**Remote-controlled firefighting robot: product brief**

**Who and why**
- For works fire brigades at refineries, tank farms and tunnels, whose crews can't approach the fire.
- A tracked carrier takes a water and foam cannon in, with two hoses behind it.

**Fire**
- 30 minutes at 1000 °C on the move, even with no water in the hoses; then it drives out.

**Cannon**
- 80 L/s at 1.0 MPa, thrown at least 75 m; straight jet to mist.
- Aims 30° to each side, and from 15° below level to 75° above.
- Fires unanchored on level ground without tipping.

**Driving**
- 1.5 m/s; 6 kN of pull; 30° earth slopes; 150 mm steps.
- Four hours on one charge, one of them driving. 48 V.
- On lost radio or an emergency stop it halts, holds its place and shuts the water off.

**Control**
- Visible and thermal pictures, from 800 m in the open.

**Size and mass**
- 1100 mm wide; closed up, at most 1.9 m long and 1.35 m high.
- 800 kg, for the brigades' trailers.

**Must fit**
- Two size 80 hose couplings on G3 threads.
- Cannon flange DN100 PN16: eight M16 on a 180 mm circle. Water parts to PN16.
- Electrical equipment to IP65.

**Volume and cost**
- 40 a year.
- Build cost under €90,000; tooling for our own parts under €40,000 in all.

**Our works**
- A special-vehicle builder: machining, fabrication, painting, electrical fitting and a test yard. Foundries, forges, moulders, gear cutters, spring makers, heat treaters and electronics assemblers supply the trade.

# The design

**What the jet and the fire ask**

At 1.0 MPa water leaves at √(2 × 10⁶ / 1000) = 44.7 m/s, so 80 L/s pushes back with 80 × 44.7 = 3.6 kN. That is two fifths of the robot's own weight. The fire sets the other case. Stainless steel grows by 17.6 mm a metre at 1000 °C, so a cold part may be fixed rigidly to the hot hull at one place only.

**A hot hull round a cold box**

Lagging outside the hull would keep the structure cool, but every arm, shaft and hose would pierce it, and rubble would tear it. I let the hull get hot. A 3 mm stainless skin on a lattice of 30 mm box tube carries the running gear. Inside stand two 25 mm layers of ceramic-fibre felt, then a 3 mm aluminium box for battery, motors and electronics.

The box stands on eight ceramic standoffs. Its bolts are tight on spacers, and disc springs hold the slotted floor, so the hull can slide underneath. A store of about 13 L of chilled water feeds a cooling loop. From 5 to 45 °C it takes 13 × 4.19 × 40 = 2.2 MJ, or 1.2 kW for half an hour. The heat that comes through the felt and from the drives has still to be summed against it.

Grade 310S resists scaling better, but 304 is much cheaper and the cost aim decides for it. 304 scales above roughly 900 °C and keeps little strength at 1000 °C. The hull needs inspection after a full fire. By a first sum the running gear is too weak at that heat. With the robot at rest, a wheel's 1.1 kN acts 83 mm out from the collar of an end arm's pivot pin. The spring pushes back 28 mm out, with 1.65 kN downward and 1.19 kN lengthwise. That leaves √(45² + 33²) = 56 N m, or 37 MPa in the 24.8 mm journal, where 304 bears roughly 20 MPa at 1000 °C. Which of the arms, pins, axles and spring bosses must be thicker, and which of a nickel alloy, has still to be worked out, with the shocks of driving added. The drive shafts belong in that sum: at 446 N m their 40 mm seats see 36 MPa of shear.

**A cannon that hides**

Motors, seals and cameras can't stand in the fire. The cannon therefore sits in a lagged turret and fires through its front. A door hinged at the top edge would hang in the path of a steep jet. Two links a side carry it back over the roof instead. It shuts only over the raised and panned cannon. In the rated fire the door has to be shut.

Two 1500 N actuators on a lever of about 100 mm at the least give 300 N m, against an estimated 225 N m of door weight.

**Staying on its feet**

The road wheels span 900 mm. I estimate 895 kg, centred 12 mm behind the middle, which resists tipping with 8.78 kN × 0.438 m = 3.85 kN m. The jet's line lies 793 mm up. Level, it tips with 3.6 × 0.793 = 2.85 kN m, a factor of 1.35. At 15° below level this grows to 3.54 kN m, a factor of only 1.09.

Ballast or a longer base would cure that, but both add mass that I don't have. A jet at -15° meets the ground 0.793 / tan 15° = 3 m ahead and needs no reach, so I throttle it. A flag on the tilt joint works a switch wired straight to the main valve, which then stays 40° toward shut. With about 10.8 velocity heads lost there, the nozzle keeps 1 / (1 + 10.8 × (48/92)⁴) = 0.56 of the pressure. With 1.0 MPa of supply the factor becomes 1.95, and with 1.4 MPa it is 1.4. On slopes the controller limits the pressure by its tilt sensor. It also holds the level jet to 1.0 MPa, since 1.4 would tip the robot (1.35 / 1.4 = 0.96). A failed controller could therefore tip the robot, so two switches act on the main valve without it.

The riser's pressure sensor has a switched output that feeds the low-tilt switch. Above 1.1 MPa it goes dead and the valve turns to its 40°. The factor as it trips is 1.32 / 1.1 = 1.20. It comes back only below 0.5 MPa, which is less than the 0.56 × 1.1 = 0.62 MPa behind the throttled valve, so the valve doesn't hunt. Full flow returns once the supply has sunk below 0.5 / 0.56 = 0.89 MPa, or the crew has shut the valve for a moment. Those 40° take 2.2 s, and a surge to 1.4 MPa would start to lift the bow. How far it rises meanwhile has to be worked out and tested, and a faster valve fitted if that is too far. A sensor that reads low would mislead switch and controller alike, so the controller checks it against the one at the inlet.

An inclination switch on the control board breaks the valve's supply past 6° out of level, and the valve shuts from its capacitor. The supply stays broken until the crew sends a fresh reset, or the valve would hunt as the bow sinks back. Shutting takes 5 s, so the robot mustn't drive on to a slope while it fires. With the centre of mass taken as 0.5 m up, a jet in line with the hull at 1.1 MPa still has a factor of 8.78 × (0.438 × cos 6° - 0.5 × sin 6°) / (1.1 × 2.85) = 1.07 there, and 1.07 × 1.32 / 1.35 = 1.05 at 1° below that line. The robot thus fires only on nearly level ground, which is all that the brief asks. The jet also presses the rear springs down and lifts the bow, so how much slope is left to fire on is to be tested.

**Water way and aiming**

The main and its elbows have bores of 90 to 94 mm. The last bend lies 278 mm beside the jet, so it carries 3.6 × 0.278 = 1.0 kN m. In a schedule 40S elbow (5.74 mm wall) that is 26 MPa, or about 63 MPa with the bend's stress factor. A 3 mm elbow would reach about 175 MPa, close to 304's 205 MPa yield.

Pan and tilt share one swivel design, which halves the drawings and fixtures. The jet passes through both axes, so the motors don't fight it. For tilt I allow 30 N m of weight, 25 of seal drag and 10 in the bearing. The motor gives 5 N m × 64 × 0.4 = 128 N m, and the 4.5° worm holds without a brake.

The tilt bearing sits 154 mm off the jet. Its static load is 3.6 + 2 × 0.55 / 0.135 + 0.44 × 8.5 = 15.5 kN, against a rating of 54 kN.

At 14 bar of supply the throttled valve disc needs 0.08 × 0.092³ × 0.62 MPa = 39 N m plus friction; its actuator gives 60. Two 400 N actuators slide the nozzle sleeve from mist to jet, against about 200 N of seal drag.

**Tracks driven from inside the cold**

Hub motors would burn, and wheels would bog down. Each track has a 3 kW motor and a 50:1 reducer in the box. The torque is 9.5 × 50 × 0.94 = 446 N m. On a sprocket of 138 mm pitch radius that gives 3.2 kN, or 6.4 kN for both. A 30° slope takes 8.78 × sin 30° = 4.4 kN plus rolling drag.

The shaft runs in two dry bronze bushes that only the hull carries. When hot, they move 3 to 4 mm forward and up, and about 6 mm outward. An Oldham coupling with 12 mm tenons absorbs this, with about 5 mm of tenon still engaged.

Four sprung road wheels a side carry 1.1 kN each. The idler stands 312 mm up, so the track meets a step on its slope. Bushes in the fire are CuAl10, which stays solid at 1000 °C but is close to melting; whether it still carries the load is to be tested. The spring steel doesn't keep its temper. The arms then sink on to wire buffers, by about 40 mm of the 153 mm clearance.

**Made without press tools**

At 40 a year, press tools for hull and cover would eat the tooling budget. Sheet pieces are laser-cut and folded, frame tubes are sawn, and most round pieces are turned. Folds therefore run straight, mostly with an inside radius equal to the sheet's thickness. Gear cases are milled, with both worm seats bored as one. Bought parts include the cast-link tracks, gearmotors, worm wheels, bearings, elbows, valves, cameras and the 48 V, 105 Ah battery.

**Leads through the hot cover**

Leads and coolant hoses cross the top cover in two plugged multi-couplings, and the turret sprinkler's feed in a union, so the cover comes off without drawing a cable. Exposed leads are mineral-insulated and exposed hoses stainless. Four aerials stand beside the rear hatch, because the steel hull would screen them.

**Building and reaching it**

The hull is welded first. Then come felt, inner box, front sensors, cold store, battery, electronics, water main and drives. Running gear and tracks follow, then top cover, cannon, turret liner, red cover, door and hatch. The service cover goes on last, through the open door, and gives access to both boards and the fuses. The battery needs more: unbolt the cannon, unscrew the two plugs and the sprinkler pipe, undo three bulkhead nuts and twelve screws, and lift the top cover, then the box's lid.

**Where it meets the brief, and where not**

- **Fire, 30 minutes:** missed, since the arms' pivot pins would bend. The rest is to be tested: I estimate 82 °C in the dry, shut turret, which leaves little margin. Springs and bushes are renewed afterwards.
- **Flow:** 80 L/s by the nozzle's area from level upward on level ground; to be tested, once the bends' losses are worked out. Below level it is deliberately missed, at about 60 L/s. Does the buyer accept that?
- **Foam:** the robot mixes none, so it must come premixed through the hoses; how well the nozzle foams it is to be tested.
- **Throw of 75 m:** to be tested.
- **Aim:** met, ±30° and -15 to +75°. Jet to mist is met only in part: the widest mist is kept to 0 to 50° of tilt near straight ahead, so that it clears the turret. Does the buyer accept this too?
- **Standing against the jet:** to be tested. By estimate the factor is lowest, 1.32, at 1° below level, just before the throttle acts. With a failed controller it can fall to 1.20 there, and to 1.05 with the hull 6° bow up. That rests on a guessed centre of mass, which must be measured before the switch's angle is set. The robot also needs 3.6 / 8.78 = 0.41 of friction, so on smooth wet paving it may slide. The controller should sense a slide and shut the main valve, and this is missed: which sensor sees the ground creep past through spray and smoke has still to be worked out and tried. At 18° a second the valve takes 5 s for its 90°, so nobody may stand behind the robot while it fires.
- **Speed:** to be tested. The motor's top speed of 5200 rpm gives 104 rpm at the sprocket and 1.50 m/s, with nothing spare.
- **Pull of 6 kN:** to be tested. Track drag may use up the 0.4 kN margin, and the ground must give a friction of 0.68. The motors must then run above their rated torque; for how long has to be tested.
- **Slope of 30°:** the drive suffices; grip is to be tested.
- **Step of 150 mm:** to be tested for grip. By geometry the track meets the edge well below the idler's axis at 312 mm.
- **Four hours:** 0.8 kWh for electronics and about 1.6 for an hour's driving, from 5 kWh. To be tested with hoses in tow.
- **48 V:** met, by the battery.
- **Stop:** spring brakes set and the valve shuts from its capacitor; to be tested.
- **Pictures and 800 m radio:** cameras fitted; range to be tested. The thermal camera rides on the cannon, so with the door shut there is no thermal picture. Can the buyer do without it in the fire?
- **Size:** met, at 1100 mm wide, about 1.67 m long and 1.21 m high.
- **Mass:** missed, at about 895 kg against 800. An 800 kg trailer would be overloaded: can the buyer supply stronger ones? If not, 95 kg must go, and the tipping factor falls to 1.32 × 800 / 895 = 1.18. At 6° and 1.1 MPa it would be 1.05 × 800 / 895 = 0.94, so the inclination switch would have to be set to under 3°.
- **Hose threads and cannon flange:** met, with two G3 threads of 87.9 mm and eight M16 on a 180 mm circle.
- **PN16:** the main pipe sees 1.6 × 47 / 3 = 25 MPa, but the header's flat wall about 1.6 × 120² / (2 × 10²) = 115 MPa in bending. What its pipe holes add has to be worked out; then the whole water way is to be pressure-tested.
- **IP65:** to be tested.
- **Cost and tooling:** not costed, which must be done before release. Grade 304, the shared swivels and folded sheet serve them.

The model below has neither the slide sensor nor the stronger arms, pins, axles, spring bosses and drive shafts. I hold back its release for these, for the sums still open, and for the buyer's answers on flow, mist, thermal pictures and trailers.

design.py (build123d, millimetres) builds the pieces and their assembly, and ends with product, the parts list, where each made piece names the folder of its shop programs. Its other words: bodies: what moves as one, the first standing still; joins: how the copies of a body hold; joints: a tree, each at 0 in the pose drawn; stops: copies that meet at the end of a range; loops: pins that close a linkage; couples: gears, screws, belts and cables; rolls: how it runs on the floor; springs: their two ends; cables: drawn only; order: each copy with the way it comes from, and how far; show: about six seconds of the product at work; along: threaded on before the wire is fixed; yearly: how many are made in a year; spec: the ratings, loads, sizes and flows of such a product; drives: what moves each axis; tools: tool points with their payload. Part 1 of 6:

FILE: design.py
"""Heat-resistant tracked firefighting robot: x forward, y to the left, z up, origin on the floor between the road wheels."""

import math
from collections import defaultdict

from build123d import *


# ---------------------------------------------------------------- sizes

SIDES = {-1: "right", 1: "left"}
CLEARANCE = {3: 3.4, 4: 4.5, 5: 5.5, 6: 6.6, 8: 9, 10: 11, 12: 13.5, 16: 17.5}
PITCH = {3: 0.5, 4: 0.7, 5: 0.8, 6: 1, 8: 1.25, 10: 1.5, 12: 1.75, 16: 2}
PRESS, BEARING_FIT, RUN = 0.08, 0.012, 0.2  # on the diameter: a pressed bush, a k5 bearing seat, a dry journal before its bush closes in
CHAMFER, RING_FIT, EYE_BUSH, ROD_BUSH, LINK_BUSH = 0.8, 0.02, (20, 23, 20), (16, 18, 20), (10, 12, 10)  # RING_FIT: an N7 seat; ISO 4379 bushes: bore, outside, length
EDGE_BREAK = 0.3  # on the open cut edges of long pieces, which are brushed; short ones are tumbled
THREAD_BUSHES = {5: (10, 16, 11), 6: (12, 20, 14), 8: (14, 22, 15), 16: (25, 40, 30)}  # blind bushes for thin walls, welded in at their chamfers and dressed flush: hole, length, depth of thread

# Hull
HULL_REAR, HULL_FRONT, HULL_Y, HULL_BOTTOM, HULL_TOP, HULL_T = -705, 735, 365, 153, 555, 3
GROWTH = 18e-6 * 980  # at 1000 C the hull grows by this share, from its rear wall and its middle plane, round the cold box and water main
KEEL_END, BOW_Z = 578, 280
HULL = [(HULL_FRONT, HULL_TOP), (HULL_FRONT, BOW_Z), (KEEL_END, HULL_BOTTOM), (HULL_REAR, HULL_BOTTOM), (HULL_REAR, HULL_TOP)]
TUBE, TUBE_WALL, BEAM_WALL, SILL_H = 30, 3, 4, 50  # lattice frame behind the skin
FRAME_OUT = HULL_Y - HULL_T
FRAME_IN, RAIL_Y = FRAME_OUT - TUBE, FRAME_OUT - TUBE / 2
FRAME_REAR, FRAME_FRONT, FRAME_FLOOR = HULL_REAR + HULL_T, HULL_FRONT - HULL_T, HULL_BOTTOM + HULL_T
FRAME_PLAY = 2  # a side frame is set against the rear wall, and ends this far short of the front wall
RAIL_END = FRAME_FRONT - FRAME_PLAY
SILL_X, DRIVE_POST_X = (FRAME_REAR + 5, KEEL_END - 6), -420
DIAGONAL_LEAN, DIAGONAL_X = 35, (-315, -155, 5, 165, 325, 485)
FLOOR_BEAM_X, FLOOR_BOLT_Y = (-400, -135, 215, 544), (110, 205)
TOP_T, LUG_R, TOW_Y, TOW_Z = 5, 11, 290, 200
JOINT_T, JOINT_SET, LEDGE_T, LEDGE_Y = 6, 5, 6, 404  # the top cover's gasket, free and squeezed, and the hull's outside flange
TOP_Z = HULL_TOP + JOINT_SET
FLOOR = TOP_Z + TOP_T  # the turret's floor
TOP_SCREW_X, TOP_SCREW_Y, DECK_POST_X = (-665, -438, -180, 150, 437, 670), 392, (-475, -280)
TOP_SCREWS = [(x, s * TOP_SCREW_Y) for s in SIDES for x in TOP_SCREW_X]

# Running gear
TRACK_Y, TRACK_W, LINK_W, LINK_PITCH, KNUCKLE_R, GROUSER_H, HORN_H = 470, 130, 94, 54, 9, 12, 22  # GROUSER_H: from the pins' line
WHEEL_X, WHEEL_D, WHEEL_W, WHEEL_GAP, HUB_L = (-450, -150, 150, 450), 170, 60, 24, 47
WHEEL_Z = WHEEL_D / 2 + KNUCKLE_R + GROUSER_H
WHEEL_HOLE_D, WHEEL_HOLE_R, CAP_SCREW_R = 25, 54, 28
IDLER_Z, IDLER_NEAR, ROLLER_X, ROLLER_D = 312, 695, 100, 90  # carrier roller behind the skirt
SPROCKET_X, SPROCKET_Z, TEETH, SPROCKET_D, RING_Y = -525, 392, 16, 310, 57
SPROCKET_R = LINK_PITCH / 2 / math.sin(math.pi / TEETH)
JOURNAL_D, BUSH_D, FLANGE_T, END_PLAY = 25, 30, 3, 0.3  # the end washer reaches over the bush on to the hub, and holds it once a fire has eased the press fit
PLATE_T, ARM_Y, ARM_REACH, PIVOT_Z = 12, 425, 117, 182  # ARM_Y: the arm's inner face
ARM_OUT = ARM_Y + PLATE_T
SHOCK_L, SHOCK_STROKE, SHOCK_TOP_Z, EYE_W, SEAT_Z, SPRING_L = 190, 20, 372, 20, 28, 126
SPRING_D, SPRING_WIRE, SPRING_COILS, SPRING_FREE, SPRING_SLEEVE = 56, 11, 6, 133, (65, 3)  # 264 N/mm; inside the sleeve
EYE_R, GUIDE_D, GUIDE_END, GUIDE_DEPTH, DROOP, DROOP_LUG = 18, 31, 110, 68, 6, (30, 38, 8)
SHOCK_Y = ARM_Y - EYE_W / 2
END_EYE, MIDDLE_EYE = (52, 36), (52, 0)  # spring eye: toward the wheel and up, from the pivot
PAD_X, SLIDE_BOLT_X, SLIDE_TAIL, SLIDE_T, BLOCK_X = (505, 725), (-110, -45), 160, 26, 520  # tensioner behind the skirt
TAKE_UP, LET_OUT = 33, 10  # the idler's travel is worth more than one link of track
SLIDE_SLOT, SLIDE_SLOT_X = (TAKE_UP + LET_OUT + 13, 13), [x - (TAKE_UP - LET_OUT) / 2 for x in SLIDE_BOLT_X]

# Insulated enclosure
BOARD_T, BOX_T = 25, 3
BOX_REAR, BOX_FRONT, BOX_Y = FRAME_REAR + TUBE + 2 * BOARD_T, 585, FRAME_IN - 2 * BOARD_T
BOX_BOTTOM, BOX_TOP = FRAME_FLOOR + TUBE + 2 * BOARD_T, TOP_Z - 2 * BOARD_T
BOX_FLOOR = BOX_BOTTOM + BOX_T
LAGGING_X = (BOX_REAR, BOX_FRONT + 2 * BOARD_T)
CRADLE_BOLTS = [(FLOOR_BEAM_X[0], FLOOR_BOLT_Y[1]), (FLOOR_BEAM_X[1], FLOOR_BOLT_Y[0]), (FLOOR_BEAM_X[1], FLOOR_BOLT_Y[1])]
BOX_BOLTS = [(FLOOR_BEAM_X[3], s * FLOOR_BOLT_Y[1]) for s in SIDES]
FLOOR_BOLTS = [(x, s * y) for s in SIDES for x, y in CRADLE_BOLTS] + BOX_BOLTS
STANDOFF_D, SPACER_D, SPACER_BORE, SLIP_T, DISC_SPRING_H = 36, 14, 8.5, 2.5, 1.7  # each floor bolt is tight on a spacer; round that a disc spring presses a slip washer on the slotted floor
BULKHEADS, WAY_D, WAY_BODY, WAY_NECK, WAY_NUT, WAY_PLUG, PEG = [(-150, -185), (-500, 0)], 84, 92, 22, 8, 40, 4  # the turret's and the service port's multi-couplings in the top cover
SERVICE_X, SERVICE_Y, SERVICE_LAP, GASKET_T, GASKET_SET = (-60, 290), (-254, -140), 20, 2, 1.6  # the opening over the boards and all fuses; its gasket, free and squeezed
SERVICE_STUDS = [(SERVICE_X[0] - SERVICE_LAP / 2 + k * (SERVICE_X[1] - SERVICE_X[0] + SERVICE_LAP) / 3, y) for k in range(4) for y in (SERVICE_Y[0] - SERVICE_LAP / 2, SERVICE_Y[1] + SERVICE_LAP / 2)]
BAY_X, BAY_Y, BAY_WELL_X, BAY_WELL_Y, BAY_MOUTH_X, BAY_TOP_X, BAY_BOARDS = (-683, -385), 310, (-632, -438), 150, -499, -603, 5  # the lagged well under the hatch

# Track drive
CRADLE_X, CRADLE_T, CRADLE_Y, CRADLE_TOE, CRADLE_TOP = (-595, -110), 6, 242, 90, 462
MOTOR_BOLT_R, MOTOR_SPIGOT, HOUSING_R, HOUSING_D = 55, 80, 53, 76  # bolt circles' radii and spigots
DRY_BORE, DRY_D, DRY_L, DRY_FLANGE, PACKING_D = 50, 60, 46, 4, 58
OUTPUT_D, OUTPUT_L, OUTPUT_Y = 45, 74, CRADLE_Y + 4
COUPLING_D, COUPLING_T, DISC_T, TENON_W, TENON_H, COUPLING_PLAY = 75, 6, 32, 22, 12, 0.5
DISC_Y = OUTPUT_Y + COUPLING_T + COUPLING_PLAY
SHAFT_Y = dict(head=DISC_Y + DISC_T + COUPLING_PLAY, journal=DISC_Y + DISC_T + COUPLING_PLAY + COUPLING_T, hub=TRACK_Y - RING_Y - PLATE_T / 2, thread=499, tail=517, tip=541.5)
DRIVE_KEY, HUB_KEY = (14, 9, 63), (12, 8, 80)  # DIN 6885 A: width, height, length
DRIVE_KEY_Y, HUB_KEY_Y, HUB_SEAT_L, KEY_DEPTH, KEY_FIT = 208, 453, 95, 5, 0.02
COVER_D, COVER_FACE_D, COVER_T = 245, 200, 1.5
DRIVER_X, DRIVER_Z, DRIVER_HOLES = -275, 375, [(x, z) for x in (-85, 85) for z in (-55, 55)]

# Battery, cold store and electronics
BATTERY_X, BATTERY_Y, BATTERY_H, STRAP_Y, STRAP_REACH, FOOT = (329, 529), 275, 235, 150, 17, 25
TANK_X, TANK_Y, TANK_H, TANK_LIFT, SHEET_T = (-82, 232), (76, 274), 255, 6, 2
TANK_STUDS = [(x, y) for x in (TANK_X[0] - 15, TANK_X[1] + 15) for y in (TANK_Y[0] + 25, TANK_Y[1] - 25)]
STRAP_STUDS = [(x, s * STRAP_Y) for s in SIDES for x in (BATTERY_X[0] - STRAP_REACH, BATTERY_X[1] + STRAP_REACH)]
COOLER_Z, EXCHANGER_X, PUMP_X, COOLER_STUDS = 374, -125, -45, [(-60, 96), (-20, 96)]
TANK_PORTS, RELIEF_PORT, SUCTION_PORT, BARB_L = [(150, 462), (175, 462), (125, 462), (150, 280)], (205, 474), (43, 392), 22  # in the tank's rear wall (y, z) and inner wall (x, z); air stands above the relief
STAND_AT, STAND_HALF, STAND_H, STAND_STUDS = (-130, 165), 62, 25, [(0, -76), (0, 76)]  # for the turret's heat exchanger
TANK_PROBE, STAY_PROBE, PROBE_L = (200, 300), 13, 20
RACK_AT, RACK_L, RACK_W, RACK_T = (100, -172), 390, 200, 15
SHELF_AT, SHELF_L, SHELF_W, SHELF_H = (-52, -28), 212, 120, 130
RACK_STUDS = [(-183, 88), (183, 88), (-148, -92), (25, -92)]
SHELF_SCREWS = [(x, y) for x in (-SHELF_L / 2 - 14, SHELF_L / 2 + 14) for y in (-45, 45)]
PCB_W, PCB_T, PCB_LIFT, PCBS = 110, 1.6, 8, {"Control board": (-34, 140), "Power board": (72, 64)}  # place on the shelf, length
PCB_HOLES = {name: [(x, y) for x in (5 - length / 2, length / 2 - 5) for y in (5 - PCB_W / 2, PCB_W / 2 - 5)] for name, (_, length) in PCBS.items()}
BOARD_PLUGS = {
    "Control board": {"supply": (52, -46), "link": (36, -46), "battery": (21, -46), "safety": (-1, -46), "right lamp": (-22, -46), "left lamp": (-36, -46), "turret fan": (-50, -46), "drives": (-63, -12), "radio": (-63, 12),
                      "fan": (-50, 46), "pump": (-36, 46), "branch valve": (-22, 46), "sprinkler": (-8, 46), "main valve": (14, 46), "pressure": (31, 46), "radar": (48, 46),
                      "inlet pressure": (63, 33), "turret probe": (-63, -31), "coolant probe": (-63, 31)},
    "Power board": {"supply": (0, -42), "link": (-24, 38), "cannon": (0, 42), "right door": (-21, 22), "left door": (21, 22)}}
SUPPLY_PEG_D, SUPPLY_PEG = 3, (6.17, -3)  # the two pegs of the control board's Mega-Fit supply header, from its middle
RACK_UNITS = {"Converter": (-80, -43, 120, 90, 50), "Contactor": (137, -28, 114, 110, 150), "Safety relay": (25, 68, 100, 45, 60), "Radio": (-92, 65, 120, 70, 35)}  # x, y, length, width, height

# Front sensors
RADAR_Z, RADAR_W, RADAR_H, CAMERA_Z, LAMP_Y, LAMP_Z, LAMP_D = 440, 140, 80, 335, 215, 385, 40
RADAR_SCREWS, RADAR_DEPTH, GAS_PORT = [(x, y) for x in (-85, 85) for y in (-45, 45)], 30, (115, RADAR_Z)
PANE_HOLE_D = 9  # the hot bow carries the screws outward in the holes of the radar's quartz window
RING_SCREW_R, GLASS_D, GLASS_T = 33, 48, 4
OPTIC_HALF, OPTIC_DEPTH, OPTIC_STUDS, QUARTZ_D, QUARTZ_L = 25, 40, [(0, -36), (0, 36)], 20, 150  # lamps and camera: the body in the cool box, and the rod through the lagging
PORTHOLES = [(0, CAMERA_Z), (-LAMP_Y, LAMP_Z), (LAMP_Y, LAMP_Z)]

# Water way: 100 tube between 3 1/2 inch ASME B16.9 short-radius elbows
PIPE_D, STRAIGHT_D, PIPE_WALL, ELBOW_R, BORE, SEAL_D, PIPE_Z = 101.6, 100, 3, 89, 92, 104, 310
ELBOW_WALL = 5.74  # schedule 40S: the elbows carry the jet's reaction
HEADER_H, HEADER_DEPTH, HEADER_WALL, HEADER_L, INLET_Y, RELIEF_Y, HEADER_TUBE_Z = 140, 80, 10, 350, 115, 60, 400
NECK_BOLT_R, BASE_BOLT_R, BASE_D, BASE_T = 61, 90, 220, 20  # the base is a DN100 PN16 flange
G3_D, G3_PITCH = 87.9, 2.309  # the inlet couplings screw on to G3 threads
SLIP_D, SLIP_L, SLIP_PLAY = STRAIGHT_D + 0.2, 22, 6  # the main's two flanges slip on, and are tacked in place before they are welded
VALVE_L, VALVE_SHUT, BOSS_D, BOSS_END, FEED_X, INLET_GAUGE_X, GAUGE_Z, GAUGE_ANGLE = 100, 90, 22, 68, -330, -435, 465, 240
INLET_FACE, INLET_HALF = HULL_REAR - HEADER_DEPTH - 4, 230
INLET_BOX = [(HULL_REAR, 170), (INLET_FACE, 187), (INLET_FACE, 408), (HULL_REAR, 432)]
CAP_HINGE, CAP_OPEN, CAP_Z, CAP_HALF, CAP_DEPTH, CAP_TAPER = (-770, 450), 84, (193, 438), 247, 70, (18, 29)
CAP_LUG_Y, STRUT_TOP, STRUT_PIN, STRUT_Y = 170, (-741, 506), (-820, 291), 256  # STRUT_PIN: with the cap shut

# Cannon
PAN_X, PAN_Z, DIP = 215, 629, 8  # far enough forward for the steepest jet to clear the roof; the last bend dips, and the lowest jet clears sill and nose at full pan
RAISED_FACE, BASE_LAND, BASE_RIM, BASE_PLAY, BASE_SLIDE = 116, 150, 236, 0.3, math.ceil(GROWTH * (PAN_X - HULL_REAR))  # the top cover slides between the base's land and the riser's flange
BASE_GASKET_T, BASE_GASKET_SET = 3, 2  # free and squeezed
SWIVEL_L, CASE_Z, CASE_T, CASE_BORE, SWIVEL_D, SWIVEL_BOLT = 100, 13, 48, 170, 204, 65
CROSS_Z = PAN_Z + SWIVEL_L + ELBOW_R
TILT_X, TILT_Z = PAN_X + 2 * ELBOW_R * math.cos(math.radians(DIP)), CROSS_Z - 2 * ELBOW_R * math.sin(math.radians(DIP))
BIG_BEARING, BEARING_Z, LIP_D, LIP_T, COLLAR_D, HUB_Z, CLIP_T, CLIP_D = (110, 160, 20), 55, 146, 6, 114, 16, 1.5, 107.5  # crossed-roller ring RB 11020, and a spiral retaining ring
MODULE, WHEEL_TEETH, WORM_D, WORM_L, WORM_HALF = 2.5, 64, 32, 44, 74
LEAD_ANGLE = math.asin(MODULE / WORM_D)
WORM_LEAD, GEAR_D = math.pi * MODULE / math.cos(LEAD_ANGLE), MODULE * WHEEL_TEETH / math.cos(LEAD_ANGLE)
WORM_Y, WORM_Z, GEAR_W, BACKLASH = (GEAR_D + WORM_D) / 2, CASE_Z + CASE_T / 2, 20, 0.2
MOTOR_HOLES = [(x, y) for x in (-19, 19) for y in (-19, 19)]
GEAR_KEY, SWITCH_R, SWITCH_ANGLE, LIMIT_HOLES = (12, 8, 32), 114, 7, (-59.5, -37, 37, 59.5)
PAN_RANGE, TILT_RANGE = (-30, 30), (-15, 90)  # it fires up to 75, and goes on from there only to stow
STOWED = {"pan": PAN_RANGE[1], "tilt": TILT_RANGE[1]}  # the door shuts only over this pose
# The tilt between which a spray of this half angle clears the turret, with the pan up to 15 and up to 30 and the door fully back.
# The controller narrows the spray before it lets the cannon leave a window, and keeps the main valve shut outside the jet's.
SPRAY_WINDOWS = {0: ((-15, 75), (-15, 75)), 15: ((-15, 70), (-10, 65)), 30: ((-8, 60), (0, 55)), 45: ((0, 50), (10, 45))}
# On ground that rises ahead by this slope: the tilt from which the cannon has its full pressure, and the most bar below that tilt
JET_LIMITS = {0: (0, 8), 5: (10, 7), 10: (15, 6)}  # past 6 degrees out of level the inclination switch keeps the main valve shut
VALVE_THROTTLED = 40  # below level the low-tilt switch holds the main valve this far shut, whatever the controller asks
LOW_SWITCH_R, LOW_SWITCH_Z, FLAG_R = 134, 5.5, 142  # that switch in the gear case's ear, and its flag on the limit plate
FLAG_ANGLES = [tilt - sum(TILT_RANGE) / 2 for tilt in (TILT_RANGE[0] - 3, JET_LIMITS[0][0] - 1)]
NOZZLE_THREAD, NOZZLE_D, SLEEVE_D, SLEEVE_Z, SLEEVE_L, SLEEVE_STROKE = 110, 140, 110, 77, 98, 30
SPIDER_Z, SPIDER_T, THROAT_D, THROAT_Z, BAFFLE_D, BAFFLE_Z, FLAT_R, FLAT_Z, SLEEVE_PIN_Z = 32, 10, 76, 162, 90, 145, 66, 54, 148
SLEEVE_BUSH, WIPER, SLEEVE_OUT, SLEEVE_SEAL_Z = (SLEEVE_D, 115, 50), (SLEEVE_D - RUN, 120, 5), 128, 136.5
CAMERA_Y, BRACKET_SCREW_Y = 50, 9
SPRINKLER_X, SPRINKLER_D, SPRINKLER_BEND, STAY_AT = -180, 12, 30, (170, 1120)
UNION_D, UNION_NECK, UNION_SEAT = 18, 25, 7  # DIN 2353 bulkhead union 12L, M18 x 1.5

# Red cover and turret
DECK, SKIN_T, COVER_REAR, SKIRT_Y, SHOULDER_Y, CREASE_Z, CREASE_R = 667, 2, -725, 550, 491, 608, 4
SKIRT = [(COVER_REAR, 559), (-441, 511), (-18, 445), (95, 351), (645, 291), (746, 429), (757, 561)]
NOSE = [(678, 607), (735, 607), (757, 565), (752, 500)]
TURRET_Y, ROOF, ROOF_FRONT, LEAN = 425, 1200, 395, 26
TURRET = [(-243, DECK), (-243, 736), (-124, 1010), (103, ROOF), (ROOF_FRONT, ROOF)]
BLISTER, BLISTER_REAR, BLISTER_LEAN, BLISTER_SHORT = [(TURRET_Y + 1.2, 858), (455, 838), (480, DECK + 0.3)], -180, 14, 30
HUMP, HUMP_Y, PORT_X, PORT_Y = [(COVER_REAR, 716), (-560, 752), (-375, 752), (-375, DECK)], 320, (-678, -495), 160
HATCH, HATCH_Y, HATCH_HINGE, HATCH_OPEN, HANDLE_L = [(-733, 670), (-733, 738), (-455, 780)], 200, (-465, 765), 102, 250
ANTENNAS = [(x, s * 246) for s in SIDES for x in (-536, -436)]
STOP_AT, EYE_REAR, EYE_FRONT, REAR_SCREW_Y = (-297, 706), (435, 627), (714, 465), 393
REAR_BEAM, FRONT_BEAM = (40, DECK - SKIN_T - FLOOR, 960), (40, 40, 1000)  # under the cover
LINER_Y, LINER_T, LINER_EDGE, SKIN_GAP, THRESHOLD, SCUPPER = 330, 3, 385, 5, 628, (50, 12)  # inner wall of the turret, behind two boards
LINER_GAP = SKIN_GAP + 2 * BOARD_T
FOOT_W, FOOT_L, FOOT_T, FOOT_X, FOOT_STUDS = 22, 120, 3, (-140, 520), [(x, LINER_Y - 9) for x in (-40, 40)]
LINER_STUDS = [(middle + x, s * y) for s in SIDES for middle in FOOT_X for x, y in FOOT_STUDS]
POCKET_X, POCKET_Z, POCKET_DEPTH = (112, 348), (745, 850), 22  # room in the left wall for the cannon's outer bend
PORT_TOP, PORT_AT, PORT_T, PORT_HALF, COUPLING_Y, SWITCH_Y = 665, -590, 4, 124, 42, -78  # under the hatch
JACKS, JACK_H = [(x, s * 106) for s in SIDES for x in (-20, 20)], 14  # the aerials' sockets there
RELEASE_Y, RELEASE_WAY, RELEASE_D = 78, (50, 585), 18  # the door's hand release there, and its cables' way into the turret
THRUST_T, STACK_L, HATCH_PAD_T = 1.5, 7.25, 6  # the hatch's friction hinges

# Door, in its own frame: u down from its top edge, w outward
DOOR, DOOR_Y = [(0, 0), (18, 50), (255, 66), (640, 62), (680, 44), (645, 0)], 415
DOOR_PANEL, PANEL_H, PANEL_SLOPE = [(305, 95), (410, 235), (610, 235)], 14, 45  # half the raised panel's top: u, y
DOOR_AT, DOOR_SLOPE, DOOR_GAP = (-154, 1206), 8, 3
REAR_PIN, FRONT_PIN, DOOR_LINING_W = (190, -55), (555, -85), 22
REAR_OFFSET, FRONT_OFFSET = 60, 550  # the fixed pivots lie this far from the middles of the pins' chords
LINK_T, LINK_Y, LINK_BOW, SLOT_Y, SLOT_DOWN = 10, 388, (365, -62), (383, 417), 125
SQUARE, CRANK_L, CRANK_ANGLE, CRANK_Y, ACTUATOR_AT, DOOR_BEYOND = 25, 130, -65, 305, (330, 610), 5
REAR_PIVOT_L = 12  # the shoulder that carries a rear link and its thrust washer: 0.75 of end play takes up the plate's thickness as rolled
HATCH_LUG_Y = HATCH_Y - 1.5 * LINK_T - THRUST_T


# Keyed sockets of the bought units, in each unit's own frame: where, which way it faces, and its diameter
UP, DOWN, AHEAD, ASTERN, LEFT, RIGHT = (0, 0, 1), (0, 0, -1), (1, 0, 0), (-1, 0, 0), (0, 1, 0), (0, -1, 0)
SOCKET_L, MOTOR_Y = 8, CRADLE_Y - 128  # MOTOR_Y: from the gearmotor's flange to its motor's axis
SOCKETS = {
    "Battery": {name: ((BATTERY_X[0], y, z), ASTERN, d) for name, y, z, d in (("plus", -68, 145, 22), ("minus", -68, 105, 22), ("charge", -72, 210, 22), ("data", -108, 210, 12), ("switch", -108, 180, 12))},
    "Contactor": {"auxiliary": ((105, -70, 150), UP, 14), **{name: ((x, 27, z), LEFT, d) for name, x, z, d in (("plus", 162, 130, 22), ("minus", 162, 90, 22), ("coils", 140, 40, 10), ("converter", 108, 40, 12),
                                                                                                              ("right plus", 108, 130, 14), ("right minus", 108, 110, 14), ("left plus", 130, 100, 14), ("left minus", 130, 80, 14))}},
    "Converter": {"in": ((-50, -20, 50), UP, 12), "out": ((-50, -55, 50), UP, 12)},
    "Safety relay": {name: ((x, y, 60), UP, 10) for name, x, y in (("control", 0, 57), ("button", 0, 79), ("right", 25, 57), ("left", 25, 79), ("coils", 50, 68))},
    "Radio": {name: ((-127 + 23 * (k % 4), 87 - 24 * (k // 4), 35), UP, 9) for k, name in enumerate(("aerial 1", "aerial 2", "aerial 3", "aerial 4", "control", "cannon", "thermal", "front"))},
    "Servo driver": {**{name: ((100, y, z), AHEAD, d) for name, y, z, d in (("U", -20, -33, 13), ("V", 0, -33, 13), ("W", 20, -33, 13), ("feedback", 0, -12, 12), ("in", -52, -22, 10), ("out", 52, -22, 10))},
                     **{name: ((-100, y, z), ASTERN, d) for name, y, z, d in (("plus", 12, -22, 14), ("minus", -12, -22, 14), ("bus in", 45, -32, 12), ("bus out", -45, -32, 12), ("stop", 45, -12, 10))}},
    "Drive motor": {**{name: ((367, y, z - MOTOR_Y), AHEAD, d) for name, y, z, d in (("U", -20, 12, 13), ("V", 0, 12, 13), ("W", 20, 12, 13), ("feedback", 0, -18, 12))},
                    **{name: ((x, 0, -MOTOR_Y - 62), DOWN, 10) for name, x in (("rear", 130), ("front", 240))}},
    "Heat exchanger": {"fan": ((EXCHANGER_X + 27, -45, 95), AHEAD, 8), "in": ((EXCHANGER_X, -59, 30), RIGHT, 10), "out": ((EXCHANGER_X, -59, 60), RIGHT, 10)},
    "Coolant pump": {"motor": ((PUMP_X, 0, 85), UP, 8), "in": ((PUMP_X + 31, 0, 18), AHEAD, 10)},
    "Branch valve": {"box": ((PUMP_X + 14, -46, 18), AHEAD, 10), "turret": ((PUMP_X, -61, 18), RIGHT, 10), "coil": ((PUMP_X, -46, 70), UP, 8)},
    "Cold plate": {"in": ((RACK_L / 2 - 25, RACK_W / 2, -RACK_T / 2), LEFT, 10), "out": ((20 - RACK_L / 2, 55, 0), UP, 10)},
    "Main valve": {"motor": ((0, -40, 160), RIGHT, 12), "interlock": ((-20, -40, 180), RIGHT, 8)},
    "Pressure sensor": {"lead": ((0, 0, 40), UP, 10)},
    "Swivel motor": {name: ((*point, 135), UP, d) for name, point, d in (("in", (0, 12), 14), ("out", (0, -12), 14), ("limit 1", (14, 0), 8), ("limit 2", (-14, 0), 8))},
    "Door actuator case": {"motor": ((54, 0, 135), UP, 12), "release": ((34, 0, 135), UP, 9)},
    "Sleeve actuator case": {"motor": ((21, 0, 17), DOWN, 8), "link": ((21, 0, 67), UP, 8)},
    "Cannon camera": {"video": ((0, -30, 23), RIGHT, 10)},
    "Sprinkler valve": {"coil": ((33, -12, 28), RIGHT, 10), "out": ((-9, 0, 48), ASTERN, 16)},
    "Lamp": {name: ((OPTIC_HALF, y, z), AHEAD, d) for name, y, z, d in (("in", -15, -27, 10), ("out", 15, -27, 10), ("lead", 0, -11, 8))},
    "Front camera": {"in": ((OPTIC_HALF, 0, -27), AHEAD, 10), "out": ((-OPTIC_HALF, 0, -27), ASTERN, 10), "lead": ((-OPTIC_HALF, -15, -11), ASTERN, 8)},
    "Radar": {"lead": ((-RADAR_W / 2, 0, -RADAR_DEPTH / 2 - 3), ASTERN, 8), "gas": ((RADAR_W / 2, -20, -RADAR_DEPTH / 2 - 3), AHEAD, 6)}}
SOCKETS |= {"Thermal camera": SOCKETS["Cannon camera"]}


# ---------------------------------------------------------------- plane geometry

def polar(radius, degrees, centre=(0, 0)):
    return centre[0] + radius * math.cos(math.radians(degrees)), centre[1] + radius * math.sin(math.radians(degrees))


def heading(a, b):
    return math.degrees(math.atan2(b[1] - a[1], b[0] - a[0]))


def circle_of(radius, count, start=0):
    return [polar(radius, start + 360 * k / count) for k in range(count)]


def carried(point, origin, degrees):
    """A point of a frame that lies at origin, turned by degrees."""
    return polar(point[1], degrees + 90, polar(point[0], degrees, origin))


def turned_about(point, centre, degrees):
    return carried((point[0] - centre[0], point[1] - centre[1]), centre, degrees)


def corner_angle(a, b, c):
    """The angle between sides a and b of a triangle."""
    return math.degrees(math.acos((a * a + b * b - c * c) / (2 * a * b)))


def turn_at(a, b, c):
    return (heading(b, c) - heading(a, b) + 180) % 360 - 180


def inset(corners, gap):
    """The line that runs gap to the right of an open line."""
    ways = [heading(a, b) for a, b in zip(corners, corners[1:])]
    turns = [0, *(turn_at(*corners[k:k + 3]) for k in range(len(corners) - 2)), 0]
    return [polar(gap / math.cos(math.radians(turn / 2)), way + turn / 2 - 90, p) for p, way, turn in zip(corners, [ways[0], *ways], turns)]


def front_x(z):
    """The turret's sloping front at height z."""
    return ROOF_FRONT + (ROOF - z) * math.tan(math.radians(LEAN))


def height_on(a, b, x):
    return a[1] + (b[1] - a[1]) * (x - a[0]) / (b[0] - a[0])


def wrapped(pin, way, sense, wheel, target):
    """Track pins from pin on, taut round wheel, until the track runs straight to the target (centre, radius); sense 1 is anticlockwise."""
    pins = [pin]
    while True:
        tangents = [heading(pins[-1], c) - sense * math.degrees(math.asin(min(r / math.dist(pins[-1], c), 1))) for c, r in (wheel, target)]
        stay, leave = [(sense * (t - way) + 1) % 360 for t in tangents]
        way = tangents[leave <= stay]
        if leave <= stay:
            return pins, way
        pins.append(polar(LINK_PITCH, way, pins[-1]))


def track_line(idler_x):
    """The pins from the top of the sprocket round to the top of the idler, and the free top run's length in links."""
    radius, sprocket = WHEEL_D / 2 + KNUCKLE_R, (SPROCKET_X, SPROCKET_Z)
    first, last, idler = [(c, radius) for c in ((WHEEL_X[0], WHEEL_Z), (WHEEL_X[-1], WHEEL_Z), (idler_x, IDLER_Z))]
    count = math.ceil((WHEEL_X[-1] - WHEEL_X[0]) / LINK_PITCH)
    ground = [((k - count / 2) * LINK_PITCH, GROUSER_H) for k in range(count + 1)]
    rear, _ = wrapped(ground[0], 180, -1, first, (sprocket, SPROCKET_R))
    reach = math.dist(rear[-1], sprocket)
    links = round(math.sqrt(reach ** 2 - SPROCKET_R ** 2) / LINK_PITCH)
    way = heading(rear[-1], sprocket) + corner_angle(reach, links * LINK_PITCH, SPROCKET_R)
    rear += [polar(k * LINK_PITCH, way, rear[-1]) for k in range(1, links + 1)]
    front, way = wrapped(ground[-1], 0, 1, last, idler)
    front += wrapped(front[-1], way, 1, idler, (sprocket, SPROCKET_R))[0][1:]
    while turn_at(rear[-1], on := turned_about(rear[-1], sprocket, -360 / TEETH), front[-1]) < 0:
        rear.append(on)
    return rear[::-1] + ground[1:-1] + front, math.dist(rear[-1], front[-1]) / LINK_PITCH


def tensioned():
    """The idler's place at which a whole number of links is taut, and all the pins."""
    x, links = IDLER_NEAR, round(track_line(IDLER_NEAR)[1])
    for _ in range(30):
        x += (links - track_line(x)[1]) * LINK_PITCH / 2
    pins = track_line(x)[0]
    return x, pins + [polar(k * LINK_PITCH, heading(pins[-1], pins[0]), pins[-1]) for k in range(1, links)]


def station(wheel_x):
    """A road wheel's pivot, the way from there to the wheel, its spring's lower and upper eyes, and its swing to the bump stop."""
    way, (out, up) = (1 if wheel_x == WHEEL_X[-1] else -1), END_EYE if wheel_x in (WHEEL_X[0], WHEEL_X[-1]) else MIDDLE_EYE
    pivot = (wheel_x - way * ARM_REACH, PIVOT_Z)
    eye = (pivot[0] + way * out, PIVOT_Z + up)
    top = (eye[0] - way * math.sqrt(SHOCK_L ** 2 - (SHOCK_TOP_Z - eye[1]) ** 2), SHOCK_TOP_Z)
    sides = math.dist(pivot, eye), math.dist(pivot, top)
    return pivot, way, eye, top, corner_angle(*sides, SHOCK_L) - corner_angle(*sides, SHOCK_L - SHOCK_STROKE)


def door_pivot(pin, offset):
    """A door pin's place when open, its link's fixed pivot, and the link's swing to the shut door."""
    raised, shut = carried(pin, DOOR_AT, DOOR_SLOPE), carried(pin, polar(DOOR_GAP, LEAN, (ROOF_FRONT, ROOF)), LEAN - 90)
    pivot = polar(offset, heading(raised, shut) - 90, ((raised[0] + shut[0]) / 2, (raised[1] + shut[1]) / 2))
    return raised, pivot, heading(pivot, raised) - heading(pivot, shut)


IDLER_X, TRACK_PINS = tensioned()
TOP_RUN = TRACK_PINS[0], TRACK_PINS[-1]
ROLLER_Z = height_on(*TOP_RUN, ROLLER_X) - (ROLLER_D / 2 + KNUCKLE_R) / abs(math.cos(math.radians(heading(*TOP_RUN))))
STATIONS = [station(x) for x in WHEEL_X]
REAR_PIN_AT, REAR_PIVOT, _ = door_pivot(REAR_PIN, REAR_OFFSET)
FRONT_PIN_AT, SHAFT_AT, DOOR_SWING = door_pivot(FRONT_PIN, FRONT_OFFSET)
CRANK_PIN = polar(CRANK_L, CRANK_ANGLE, SHAFT_AT)
ACTUATOR_L = math.dist(ACTUATOR_AT, CRANK_PIN)
ACTUATOR_RUN = [math.dist(ACTUATOR_AT, polar(CRANK_L, CRANK_ANGLE + a, SHAFT_AT)) - ACTUATOR_L for a in (DOOR_BEYOND, -DOOR_SWING)]
STRUT_OPEN = turned_about(STRUT_PIN, CAP_HINGE, -CAP_OPEN)
STRUT_L, STRUT_RUN = math.dist(STRUT_TOP, STRUT_OPEN), 40
LINER_BACK, LINER_LINE = TURRET[0][0] + SKIN_GAP + BOARD_T, inset(TURRET, LINER_GAP)
LINER = [(LINER_BACK, FLOOR), (LINER_BACK, height_on(*LINER_LINE[1:3], LINER_BACK)), *LINER_LINE[2:-1], (LINER_EDGE, ROOF - LINER_GAP)]
OUTER_BOARDS = [*inset(TURRET, SKIN_GAP + BOARD_T)[:-1], (ROOF_FRONT + 3, ROOF - SKIN_GAP - BOARD_T)]
LINER_FRONT = [(front_x(ROOF - LINER_GAP), ROOF - LINER_GAP), (front_x(THRESHOLD), THRESHOLD), (front_x(THRESHOLD), FLOOR)]
SPRINKLER = [(SPRINKLER_X, FLOOR + UNION_NECK - UNION_SEAT), (SPRINKLER_X, 672), (-50, 968), (134, STAY_AT[1]), (210, STAY_AT[1]), (245, 1085)]


# ---------------------------------------------------------------- sketches and features

def outline(points, plane=Plane.XY):
    """A face through points (x, y) or (x, y, corner radius)."""
    flat = [p[:2] for p in points]
    if sum(a[0] * b[1] - b[0] * a[1] for a, b in zip(flat, flat[1:] + flat[:1])) < 0:
        flat.reverse()
    with BuildSketch() as sketch:
        Polygon(*flat, align=None)
        for x, y, radius in (p for p in points if len(p) > 2):
            fillet(sketch.vertices().sort_by_distance((x, y, 0))[0], radius)
    return plane * sketch.sketch


def box_outline(x0, x1, y0, y1, radius=0, plane=Plane.XY):
    return outline([(*p, radius) if radius else p for p in ((x0, y0), (x1, y0), (x1, y1), (x0, y1))], plane)


def circles(d, points, plane=Plane.XY):
    with BuildSketch() as sketch:
        with Locations(*points):
            Circle(d / 2)
    return plane * sketch.sketch


def slots(length, width, points, plane=Plane.XY, angle=0):
    with BuildSketch() as sketch:
        with Locations(*points):
            SlotOverall(length, width, rotation=angle)
    return plane * sketch.sketch


def growth_slots(width, points, way=1, anchor=HULL_REAR):
    """Slots from the points to where the hot hull carries them; way -1 for slots in the hull itself."""
    with BuildSketch() as sketch:
        for x, y in points:
            SlotCenterPoint((x + way * GROWTH * (x - anchor) / 2, y + way * GROWTH * y / 2), (x, y), width)
    return sketch.sketch


def lever(*eyes):
    """The outline that is drawn taut round eyes (x, y, radius), given anticlockwise."""
    corners = []
    for a, b in zip(eyes, eyes[1:] + eyes[:1]):
        normal = heading(a, b) - math.degrees(math.acos((a[2] - b[2]) / math.dist(a[:2], b[:2])))
        corners.append((polar(a[2], normal, a), polar(b[2], normal, b), normal))
    with BuildSketch() as sketch:
        with BuildLine():
            for (start, end, normal), (after, _, onward), eye in zip(corners, corners[1:] + corners[:1], eyes[1:] + eyes[:1]):
                Line(start, end)
                ThreePointArc(end, polar(eye[2], normal + (onward - normal) % 360 / 2, eye), after)
        make_face()
    return sketch.sketch


def section(points):
    """Half the section of a turned piece, from points (radius, z) or (radius, z, chamfer)."""
    corners = []
    for before, p, after in zip(points[-1:] + points[:-1], points, points[1:] + points[:1]):
        corners += [polar(p[2], heading(p, q), p) for q in (before, after)] if len(p) > 2 else [p]
    return outline(corners, Plane.XZ)


def on(origin, normal, x_dir=None):
    return Plane(origin, x_dir or ((0, 1, 0) if abs(normal[0]) > 0.9 else (1, 0, 0)), normal)


def cut(sketch, depth=None):
    """Takes the sketch out of the part being built: right through, or to a depth below its plane."""
    extrude(sketch, amount=-depth if depth else 2000, both=not depth, mode=Mode.SUBTRACT)


def drill(d, points, plane=Plane.XY, depth=None):
    cut(circles(d, points, plane), depth)


def tap(size, points, plane, depth):
    """Blind tapped holes: the thread at its major diameter, the core hole three pitches deeper."""
    drill(size, points, plane, depth)
    drill(round(size - PITCH[size] + 0.01, 1), points, plane, depth + 3 * PITCH[size])


def sockets(piece):
    for point, normal, d in SOCKETS.get(piece, {}).values():
        extrude(circles(d, [(0, 0)], on(point, normal)), amount=SOCKET_L)


def bent(t, corners, spans, plane=Plane.XZ, radius=None):
    """Sheet of thickness t that lies to the right of the line through corners on plane; spans: from where to where it reaches along the plane's normal, at each corner."""
    radius = radius or t
    spans = spans if isinstance(spans, list) else [spans] * len(corners)
    turns = [0, *(turn_at(*corners[k:k + 3]) for k in range(len(corners) - 2)), 0]
    setbacks = [(radius + t * (turn < 0)) * math.tan(math.radians(abs(turn) / 2)) for turn in turns]
    solids = []
    for k, (a, b) in enumerate(zip(corners, corners[1:])):
        way = heading(a, b)
        start, end = polar(setbacks[k], way, a), polar(-setbacks[k + 1], way, b)
        rim = [(*start, spans[k][0]), (*end, spans[k + 1][0]), (*end, spans[k + 1][1]), (*start, spans[k][1])]
        solids.append(Solid.extrude(Face(Wire.make_polygon(rim)), (*polar(t, way - 90), 0)))
        if turn := turns[k + 1]:
            centre = polar(radius if turn > 0 else -radius - t, way + 90, end)
            edge = Face(Wire.make_polygon([(*p, v) for p, v in zip((end, polar(t, way - 90, end), polar(t, way - 90, end), end), sorted(spans[k + 1] * 2))]))
            solids.append(Solid.revolve(edge, abs(turn), Axis((*centre, 0), (0, 0, math.copysign(1, turn)))))
    return plane * solids[0].fuse(*solids[1:])


def break_edges(t, size, lies_open=lambda face: True):
    """Chamfers both corners of the open cut faces of the sheet being built, which is t thick; with size 0 it stays as the laser leaves it."""
    across = lambda edge: abs(edge.length - t) < 1e-4
    if size:
        rims = [face for face in faces() if any(map(across, face.edges())) and face.area < t * face.outer_wire().length / 2 and lies_open(face)]
        chamfer([edge for face in rims for edge in face.edges() if not across(edge) and not edge.is_closed], size)


def end_outline(corners, t, more=()):
    """The plate that closes the end of a bent sheet: its line with the bends' outer radii, and more corners."""
    return outline([corners[0], *((*p, 2 * t) for p in corners[1:-1]), corners[-1], *more])


def hat(x0, x1, z0, z1, t, foot=FOOT):
    """The line of a strap that stands on two feet."""
    return [(x0 - foot, z0 + t), (x0, z0 + t), (x0, z1), (x1, z1), (x1, z0 + t), (x1 + foot, z0 + t)]


def tube_section(width, height, wall, plane=Plane.YZ):
    with BuildSketch() as sketch:
        RectangleRounded(width, height, wall + 1)
        RectangleRounded(width - 2 * wall, height - 2 * wall, 1, mode=Mode.SUBTRACT)
    return plane * sketch.sketch


def seal_groove(z, bore=SEAL_D):
    """Profile points, rising along z, of the groove for a 3.5 O-ring in a spigot of the water way."""
    land, root = (bore - 0.2) / 2, bore / 2 - 3
    return [(land, z - 2.5), (root, z - 2.5), (root, z + 2.5), (land, z + 2.5)]


# ---------------------------------------------------------------- hull
# Flat plates are drawn as they stand in the side view, about their middle plane. Tubes run along x.

FRONT_SCREWS = [(y, RADAR_Z + z) for y, z in RADAR_SCREWS] + [polar(RING_SCREW_R, a, p) for p in PORTHOLES for a in (-90, 30, 150)]


def make_hull_belly():
    with BuildPart() as belly:
        add(bent(HULL_T, HULL, (-FRAME_OUT, FRAME_OUT)))
        rear, front = on((HULL_REAR, 0, 0), (-1, 0, 0), (0, -1, 0)), on((HULL_FRONT, 0, 0), (1, 0, 0))
        drill(141, [(0, PIPE_Z)], rear, HULL_T)
        cut(box_outline(-RADAR_W / 2 - 1, RADAR_W / 2 + 1, RADAR_Z - RADAR_H / 2 - 1, RADAR_Z + RADAR_H / 2 + 1, 3, front), HULL_T)
        drill(LAMP_D + 1, PORTHOLES, front, HULL_T)
        drill(THREAD_BUSHES[5][0], FRONT_SCREWS, front, HULL_T)
        drill(4, [GAS_PORT], front, HULL_T)
    return belly.part


def make_hull_side(edge_break=EDGE_BREAK):
    with BuildPart() as side:
        extrude(end_outline(HULL, HULL_T), amount=HULL_T / 2, both=True)
        drill(HOUSING_D + 0.6, [(SPROCKET_X, SPROCKET_Z)])
        drill(10, [polar(HOUSING_R, 60 * k, (SPROCKET_X, SPROCKET_Z)) for k in range(6)])
        drill(20.2, [s[i] for s in STATIONS for i in (0, 3)] + [(ROLLER_X, ROLLER_Z)])
        break_edges(HULL_T, edge_break)
    return side.part


def frame_tube(x0, x1, height=TUBE, wall=TUBE_WALL, pins=(), bushes=(), size=6):
    """A length of box tube: holes (x, z) right through for welded pins, holes (x, y) in the upper wall for thread bushes."""
    with BuildPart() as tube:
        extrude(tube_section(TUBE, height, wall, Plane.YZ.offset(x0)), amount=x1 - x0)
        if pins:
            drill(20, pins, Plane.XZ)
        if bushes:
            drill(THREAD_BUSHES[size][0], bushes, Plane.XY.offset(height / 2), wall + 1)
    return tube.part


def make_sill():
    return frame_tube(*SILL_X, SILL_H, pins=[(s[0][0], PIVOT_Z - FRAME_FLOOR - SILL_H / 2) for s in STATIONS])

def make_spring_rail():
    return frame_tube(DRIVE_POST_X + TUBE / 2, RAIL_END, pins=[(s[3][0], 0) for s in STATIONS])


def make_top_rail():
    return frame_tube(FRAME_REAR, RAIL_END)


def make_long_post():
    return frame_tube(FRAME_FLOOR + SILL_H, HULL_TOP - TUBE)


def make_short_post():
    return frame_tube(SHOCK_TOP_Z + TUBE / 2, HULL_TOP - TUBE, pins=[(ROLLER_Z, 0)])


def make_floor_beam():
    return frame_tube(-FRAME_IN, FRAME_IN, wall=BEAM_WALL, bushes=[(s * y, 0) for s in SIDES for y in FLOOR_BOLT_Y], size=8)


def make_cross_tube():
    return frame_tube(-FRAME_IN, FRAME_IN)


DIAGONAL_L = (SHOCK_TOP_Z - TUBE / 2 - FRAME_FLOOR - SILL_H) / math.cos(math.radians(DIAGONAL_LEAN))


def make_diagonal():
    with BuildPart() as tube:
        extrude(tube_section(TUBE, TUBE, TUBE_WALL), amount=DIAGONAL_L, both=True)
        normal = (*polar(1, -DIAGONAL_LEAN), 0)
        split(bisect_by=Plane((DIAGONAL_L / 2, 0, 0), z_dir=normal), keep=Keep.BOTTOM)
        split(bisect_by=Plane((-DIAGONAL_L / 2, 0, 0), z_dir=normal), keep=Keep.TOP)
    return tube.part


def thread_bush(size, wall=0):
    """With a wall given, a shoulder behind that wall sets the bush flush."""
    hole, length, depth = THREAD_BUSHES[size]
    tail = [(hole - 1, -length, CHAMFER), (hole - 1, -wall), (hole / 2 - 0.1, -wall)] if wall else [(hole / 2 - 0.1, -length, CHAMFER)]
    with BuildPart() as bush:
        revolve(section([(0, -length), *tail, (hole / 2 - 0.1, 0, CHAMFER), (0, 0)]))
        tap(size, [(0, 0)], Plane.XY, depth)
    return bush.part


def make_thread_bush_m5():
    return thread_bush(5, HULL_T)


def make_thread_bush_m6():
    return thread_bush(6)


def make_thread_bush_m8():
    return thread_bush(8)


def make_thread_bush_m16():
    return thread_bush(16)


def make_drive_ring():
    """It reaches from post to post, and takes the sprocket's moment to them."""
    with BuildPart() as ring:
        extrude(box_outline(FRAME_REAR + TUBE - SPROCKET_X, DRIVE_POST_X - TUBE / 2 - SPROCKET_X, -70, 70, 4), amount=PLATE_T / 2, both=True)
        drill(HOUSING_D + 0.2, [(0, 0)])
        drill(8, circle_of(HOUSING_R, 6))
    return ring.part


def make_tow_lug():
    with BuildPart() as lug:
        extrude(outline([(0, -35), (75, -35, 30), (75, 35, 30), (0, 35)]), amount=PLATE_T / 2, both=True)
        drill(32, [(42, 0)])
    return lug.part


def stub_pin(shank, collar_d, collar):
    """A pin along z: a shank that is welded in, a collar, and a journal for the pivot bush with an M10 thread in its end."""
    end = collar + FLANGE_T + HUB_L + END_PLAY
    with BuildPart() as pin:
        revolve(section([(0, -shank), (9.95, -shank, CHAMFER), (9.95, 0), (collar_d / 2, 0), (collar_d / 2, collar, CHAMFER), ((JOURNAL_D - RUN) / 2, collar), ((JOURNAL_D - RUN) / 2, end, CHAMFER), (0, end)]))
        tap(10, [(0, 0)], Plane.XY.offset(end), 21)
    return pin.part


WHEEL_SEAT = TRACK_Y - HUB_L / 2 - FLANGE_T - END_PLAY / 2  # the collar behind a wheel's bush
ARM_SEAT = ARM_OUT - HUB_L - FLANGE_T - END_PLAY / 2


def make_pivot_pin():
    return stub_pin(HULL_Y - FRAME_IN, 40, ARM_SEAT - HULL_Y)


def make_roller_pin():
    return stub_pin(HULL_Y - FRAME_IN, 36, WHEEL_SEAT - HULL_Y)


def make_wheel_axle():
    return stub_pin(PLATE_T, 36, WHEEL_SEAT - ARM_OUT)


def make_idler_axle():
    return stub_pin(SLIDE_T, 40, WHEEL_SEAT - HULL_Y - PLATE_T - SLIDE_T)


def make_spring_boss():
    shank, end = HULL_Y - FRAME_IN, ARM_Y - EYE_W - HULL_Y
    with BuildPart() as boss:
        revolve(section([(0, -shank), (9.95, -shank, CHAMFER), (9.95, 0), (22, 0), (22, 3), (15, end - 3), (15, end, CHAMFER), (0, end)]))
        tap(16, [(0, 0)], Plane.XY.offset(end), 26)
    return boss.part


def make_droop_lug():
    """With the track off, the spring's lower screw comes down on it as the spring runs free"""
    width, reach, t = DROOP_LUG
    with BuildPart() as lug:
        extrude(outline([(-width / 2, 0), (width / 2, 0), (width / 2, reach, 5), (-width / 2, reach, 5)]), amount=-t)
    return lug.part


def make_cover_flange(edge_break=EDGE_BREAK):
    """The rear screw fixes the top cover; under the others the hull slides."""
    with BuildPart() as flange:
        extrude(box_outline(HULL_REAR, HULL_FRONT, HULL_Y, LEDGE_Y), amount=LEDGE_T / 2, both=True)
        cut(growth_slots(10, [p for p in TOP_SCREWS if p[1] > 0], -1, TOP_SCREW_X[0]))
        break_edges(LEDGE_T, edge_break)
    return flange.part


def make_cover_gasket():
    """Graphite-faced ceramic paper: it seals the hull, and keeps the hull's heat from the turret's floor."""
    with BuildPart() as gasket:
        extrude(box_outline(HULL_REAR, HULL_FRONT, -LEDGE_Y, LEDGE_Y, 4), amount=JOINT_T)
        cut(box_outline(FRAME_REAR + TUBE, FRAME_FRONT - TUBE, -FRAME_IN, FRAME_IN))
        cut(growth_slots(10, TOP_SCREWS, -1, TOP_SCREW_X[0]))
    return gasket.part


def make_top_cover(edge_break=EDGE_BREAK):
    with BuildPart() as cover:
        extrude(box_outline(HULL_REAR, HULL_FRONT, -LEDGE_Y, LEDGE_Y, 4), amount=TOP_T)
        break_edges(TOP_T, edge_break)
        drill(CLEARANCE[8], TOP_SCREWS)
        drill(6, SERVICE_STUDS + LINER_STUDS)
        for d, points in ((RAISED_FACE + 2, [(0, 0)]), (18, circle_of(BASE_BOLT_R, 8, 22.5))):
            cut(slots(d + BASE_SLIDE, d, [(PAN_X - BASE_SLIDE / 2 + x, y) for x, y in points]))
        for d, points in ((UNION_D, [(SPRINKLER_X, 0)]), (WAY_D, BULKHEADS)):
            drill(d + 0.6, points)
            cut(slots(2 * PEG + 1, PEG + 1, [(x + d / 2, y) for x, y in points]))
        cut(service_outline())
    return cover.part


def service_outline(lap=0):
    return box_outline(SERVICE_X[0] - lap, SERVICE_X[1] + lap, SERVICE_Y[0] - lap, SERVICE_Y[1] + lap, 8)


def make_service_cover():
    with BuildPart() as cover:
        extrude(service_outline(SERVICE_LAP), amount=HULL_T)
        drill(CLEARANCE[6], SERVICE_STUDS)
    return cover.part


def make_service_gasket():
    with BuildPart() as gasket:
        extrude(service_outline(SERVICE_LAP) - service_outline(), amount=GASKET_T)
        drill(CLEARANCE[6], SERVICE_STUDS)
    return gasket.part


def make_rear_beam():
    width, height, length = REAR_BEAM
    with BuildPart() as beam:
        extrude(tube_section(width, height, 5), amount=length / 2, both=True)
        drill(THREAD_BUSHES[16][0], [(s * EYE_REAR[0], EYE_REAR[1] - FLOOR - height / 2) for s in SIDES], Plane.XZ)
        drill(THREAD_BUSHES[6][0], [(s * REAR_SCREW_Y, 0) for s in SIDES], Plane.XY.offset(height / 2), 6)
    return beam.part


def make_front_beam():
    width, height, length = FRONT_BEAM
    with BuildPart() as beam:
        extrude(tube_section(width, height, 5), amount=length / 2, both=True)
        drill(THREAD_BUSHES[16][0], [(s * EYE_FRONT[1], 0) for s in SIDES])
    return beam.part


def hinge_lug(height, slope=0):
    """A welded lug with an M8 thread at the origin, height above a base that may slope."""
    rise = LUG_R * math.tan(math.radians(slope))
    with BuildPart() as lug:
        extrude(outline([(-LUG_R, -height - rise), (LUG_R, -height + rise), (LUG_R, 0), (-LUG_R, 0)]), amount=LINK_T / 2, both=True)
        Cylinder(LUG_R, LINK_T)
        drill(8, [(0, 0)])
    return lug.part


def make_strut_lug():
    return hinge_lug(HULL_REAR - STRUT_TOP[0])


def make_cap_lug():
    return hinge_lug(CAP_HINGE[1] - height_on(*INLET_BOX[2:], CAP_HINGE[0]), heading(*INLET_BOX[2:]))


def make_hatch_lug():
    return hinge_lug(HATCH_HINGE[1] - HUMP[1][1])


def make_hatch_pad():
    """Under the skin, it spreads a hinge lug's moment"""
    with BuildPart() as pad:
        extrude(box_outline(-45, 80, -18, 18, 6), amount=-HATCH_PAD_T)
    return pad.part


def make_actuator_lug():
    return hinge_lug(ACTUATOR_AT[1] - FLOOR)


# ---------------------------------------------------------------- running gear

def swing_arm(eye):
    """The pivot is the origin, and the wheel lies toward +x."""
    axle = (ARM_REACH, WHEEL_Z - PIVOT_Z)
    with BuildPart() as arm:
        extrude(lever((0, 0, 30), (*axle, 22), (*eye, EYE_R + 1)), amount=PLATE_T / 2, both=True)
        drill(40.2, [(0, 0)])
        drill(20.2, [axle])
        drill(16, [eye])
    return arm.part
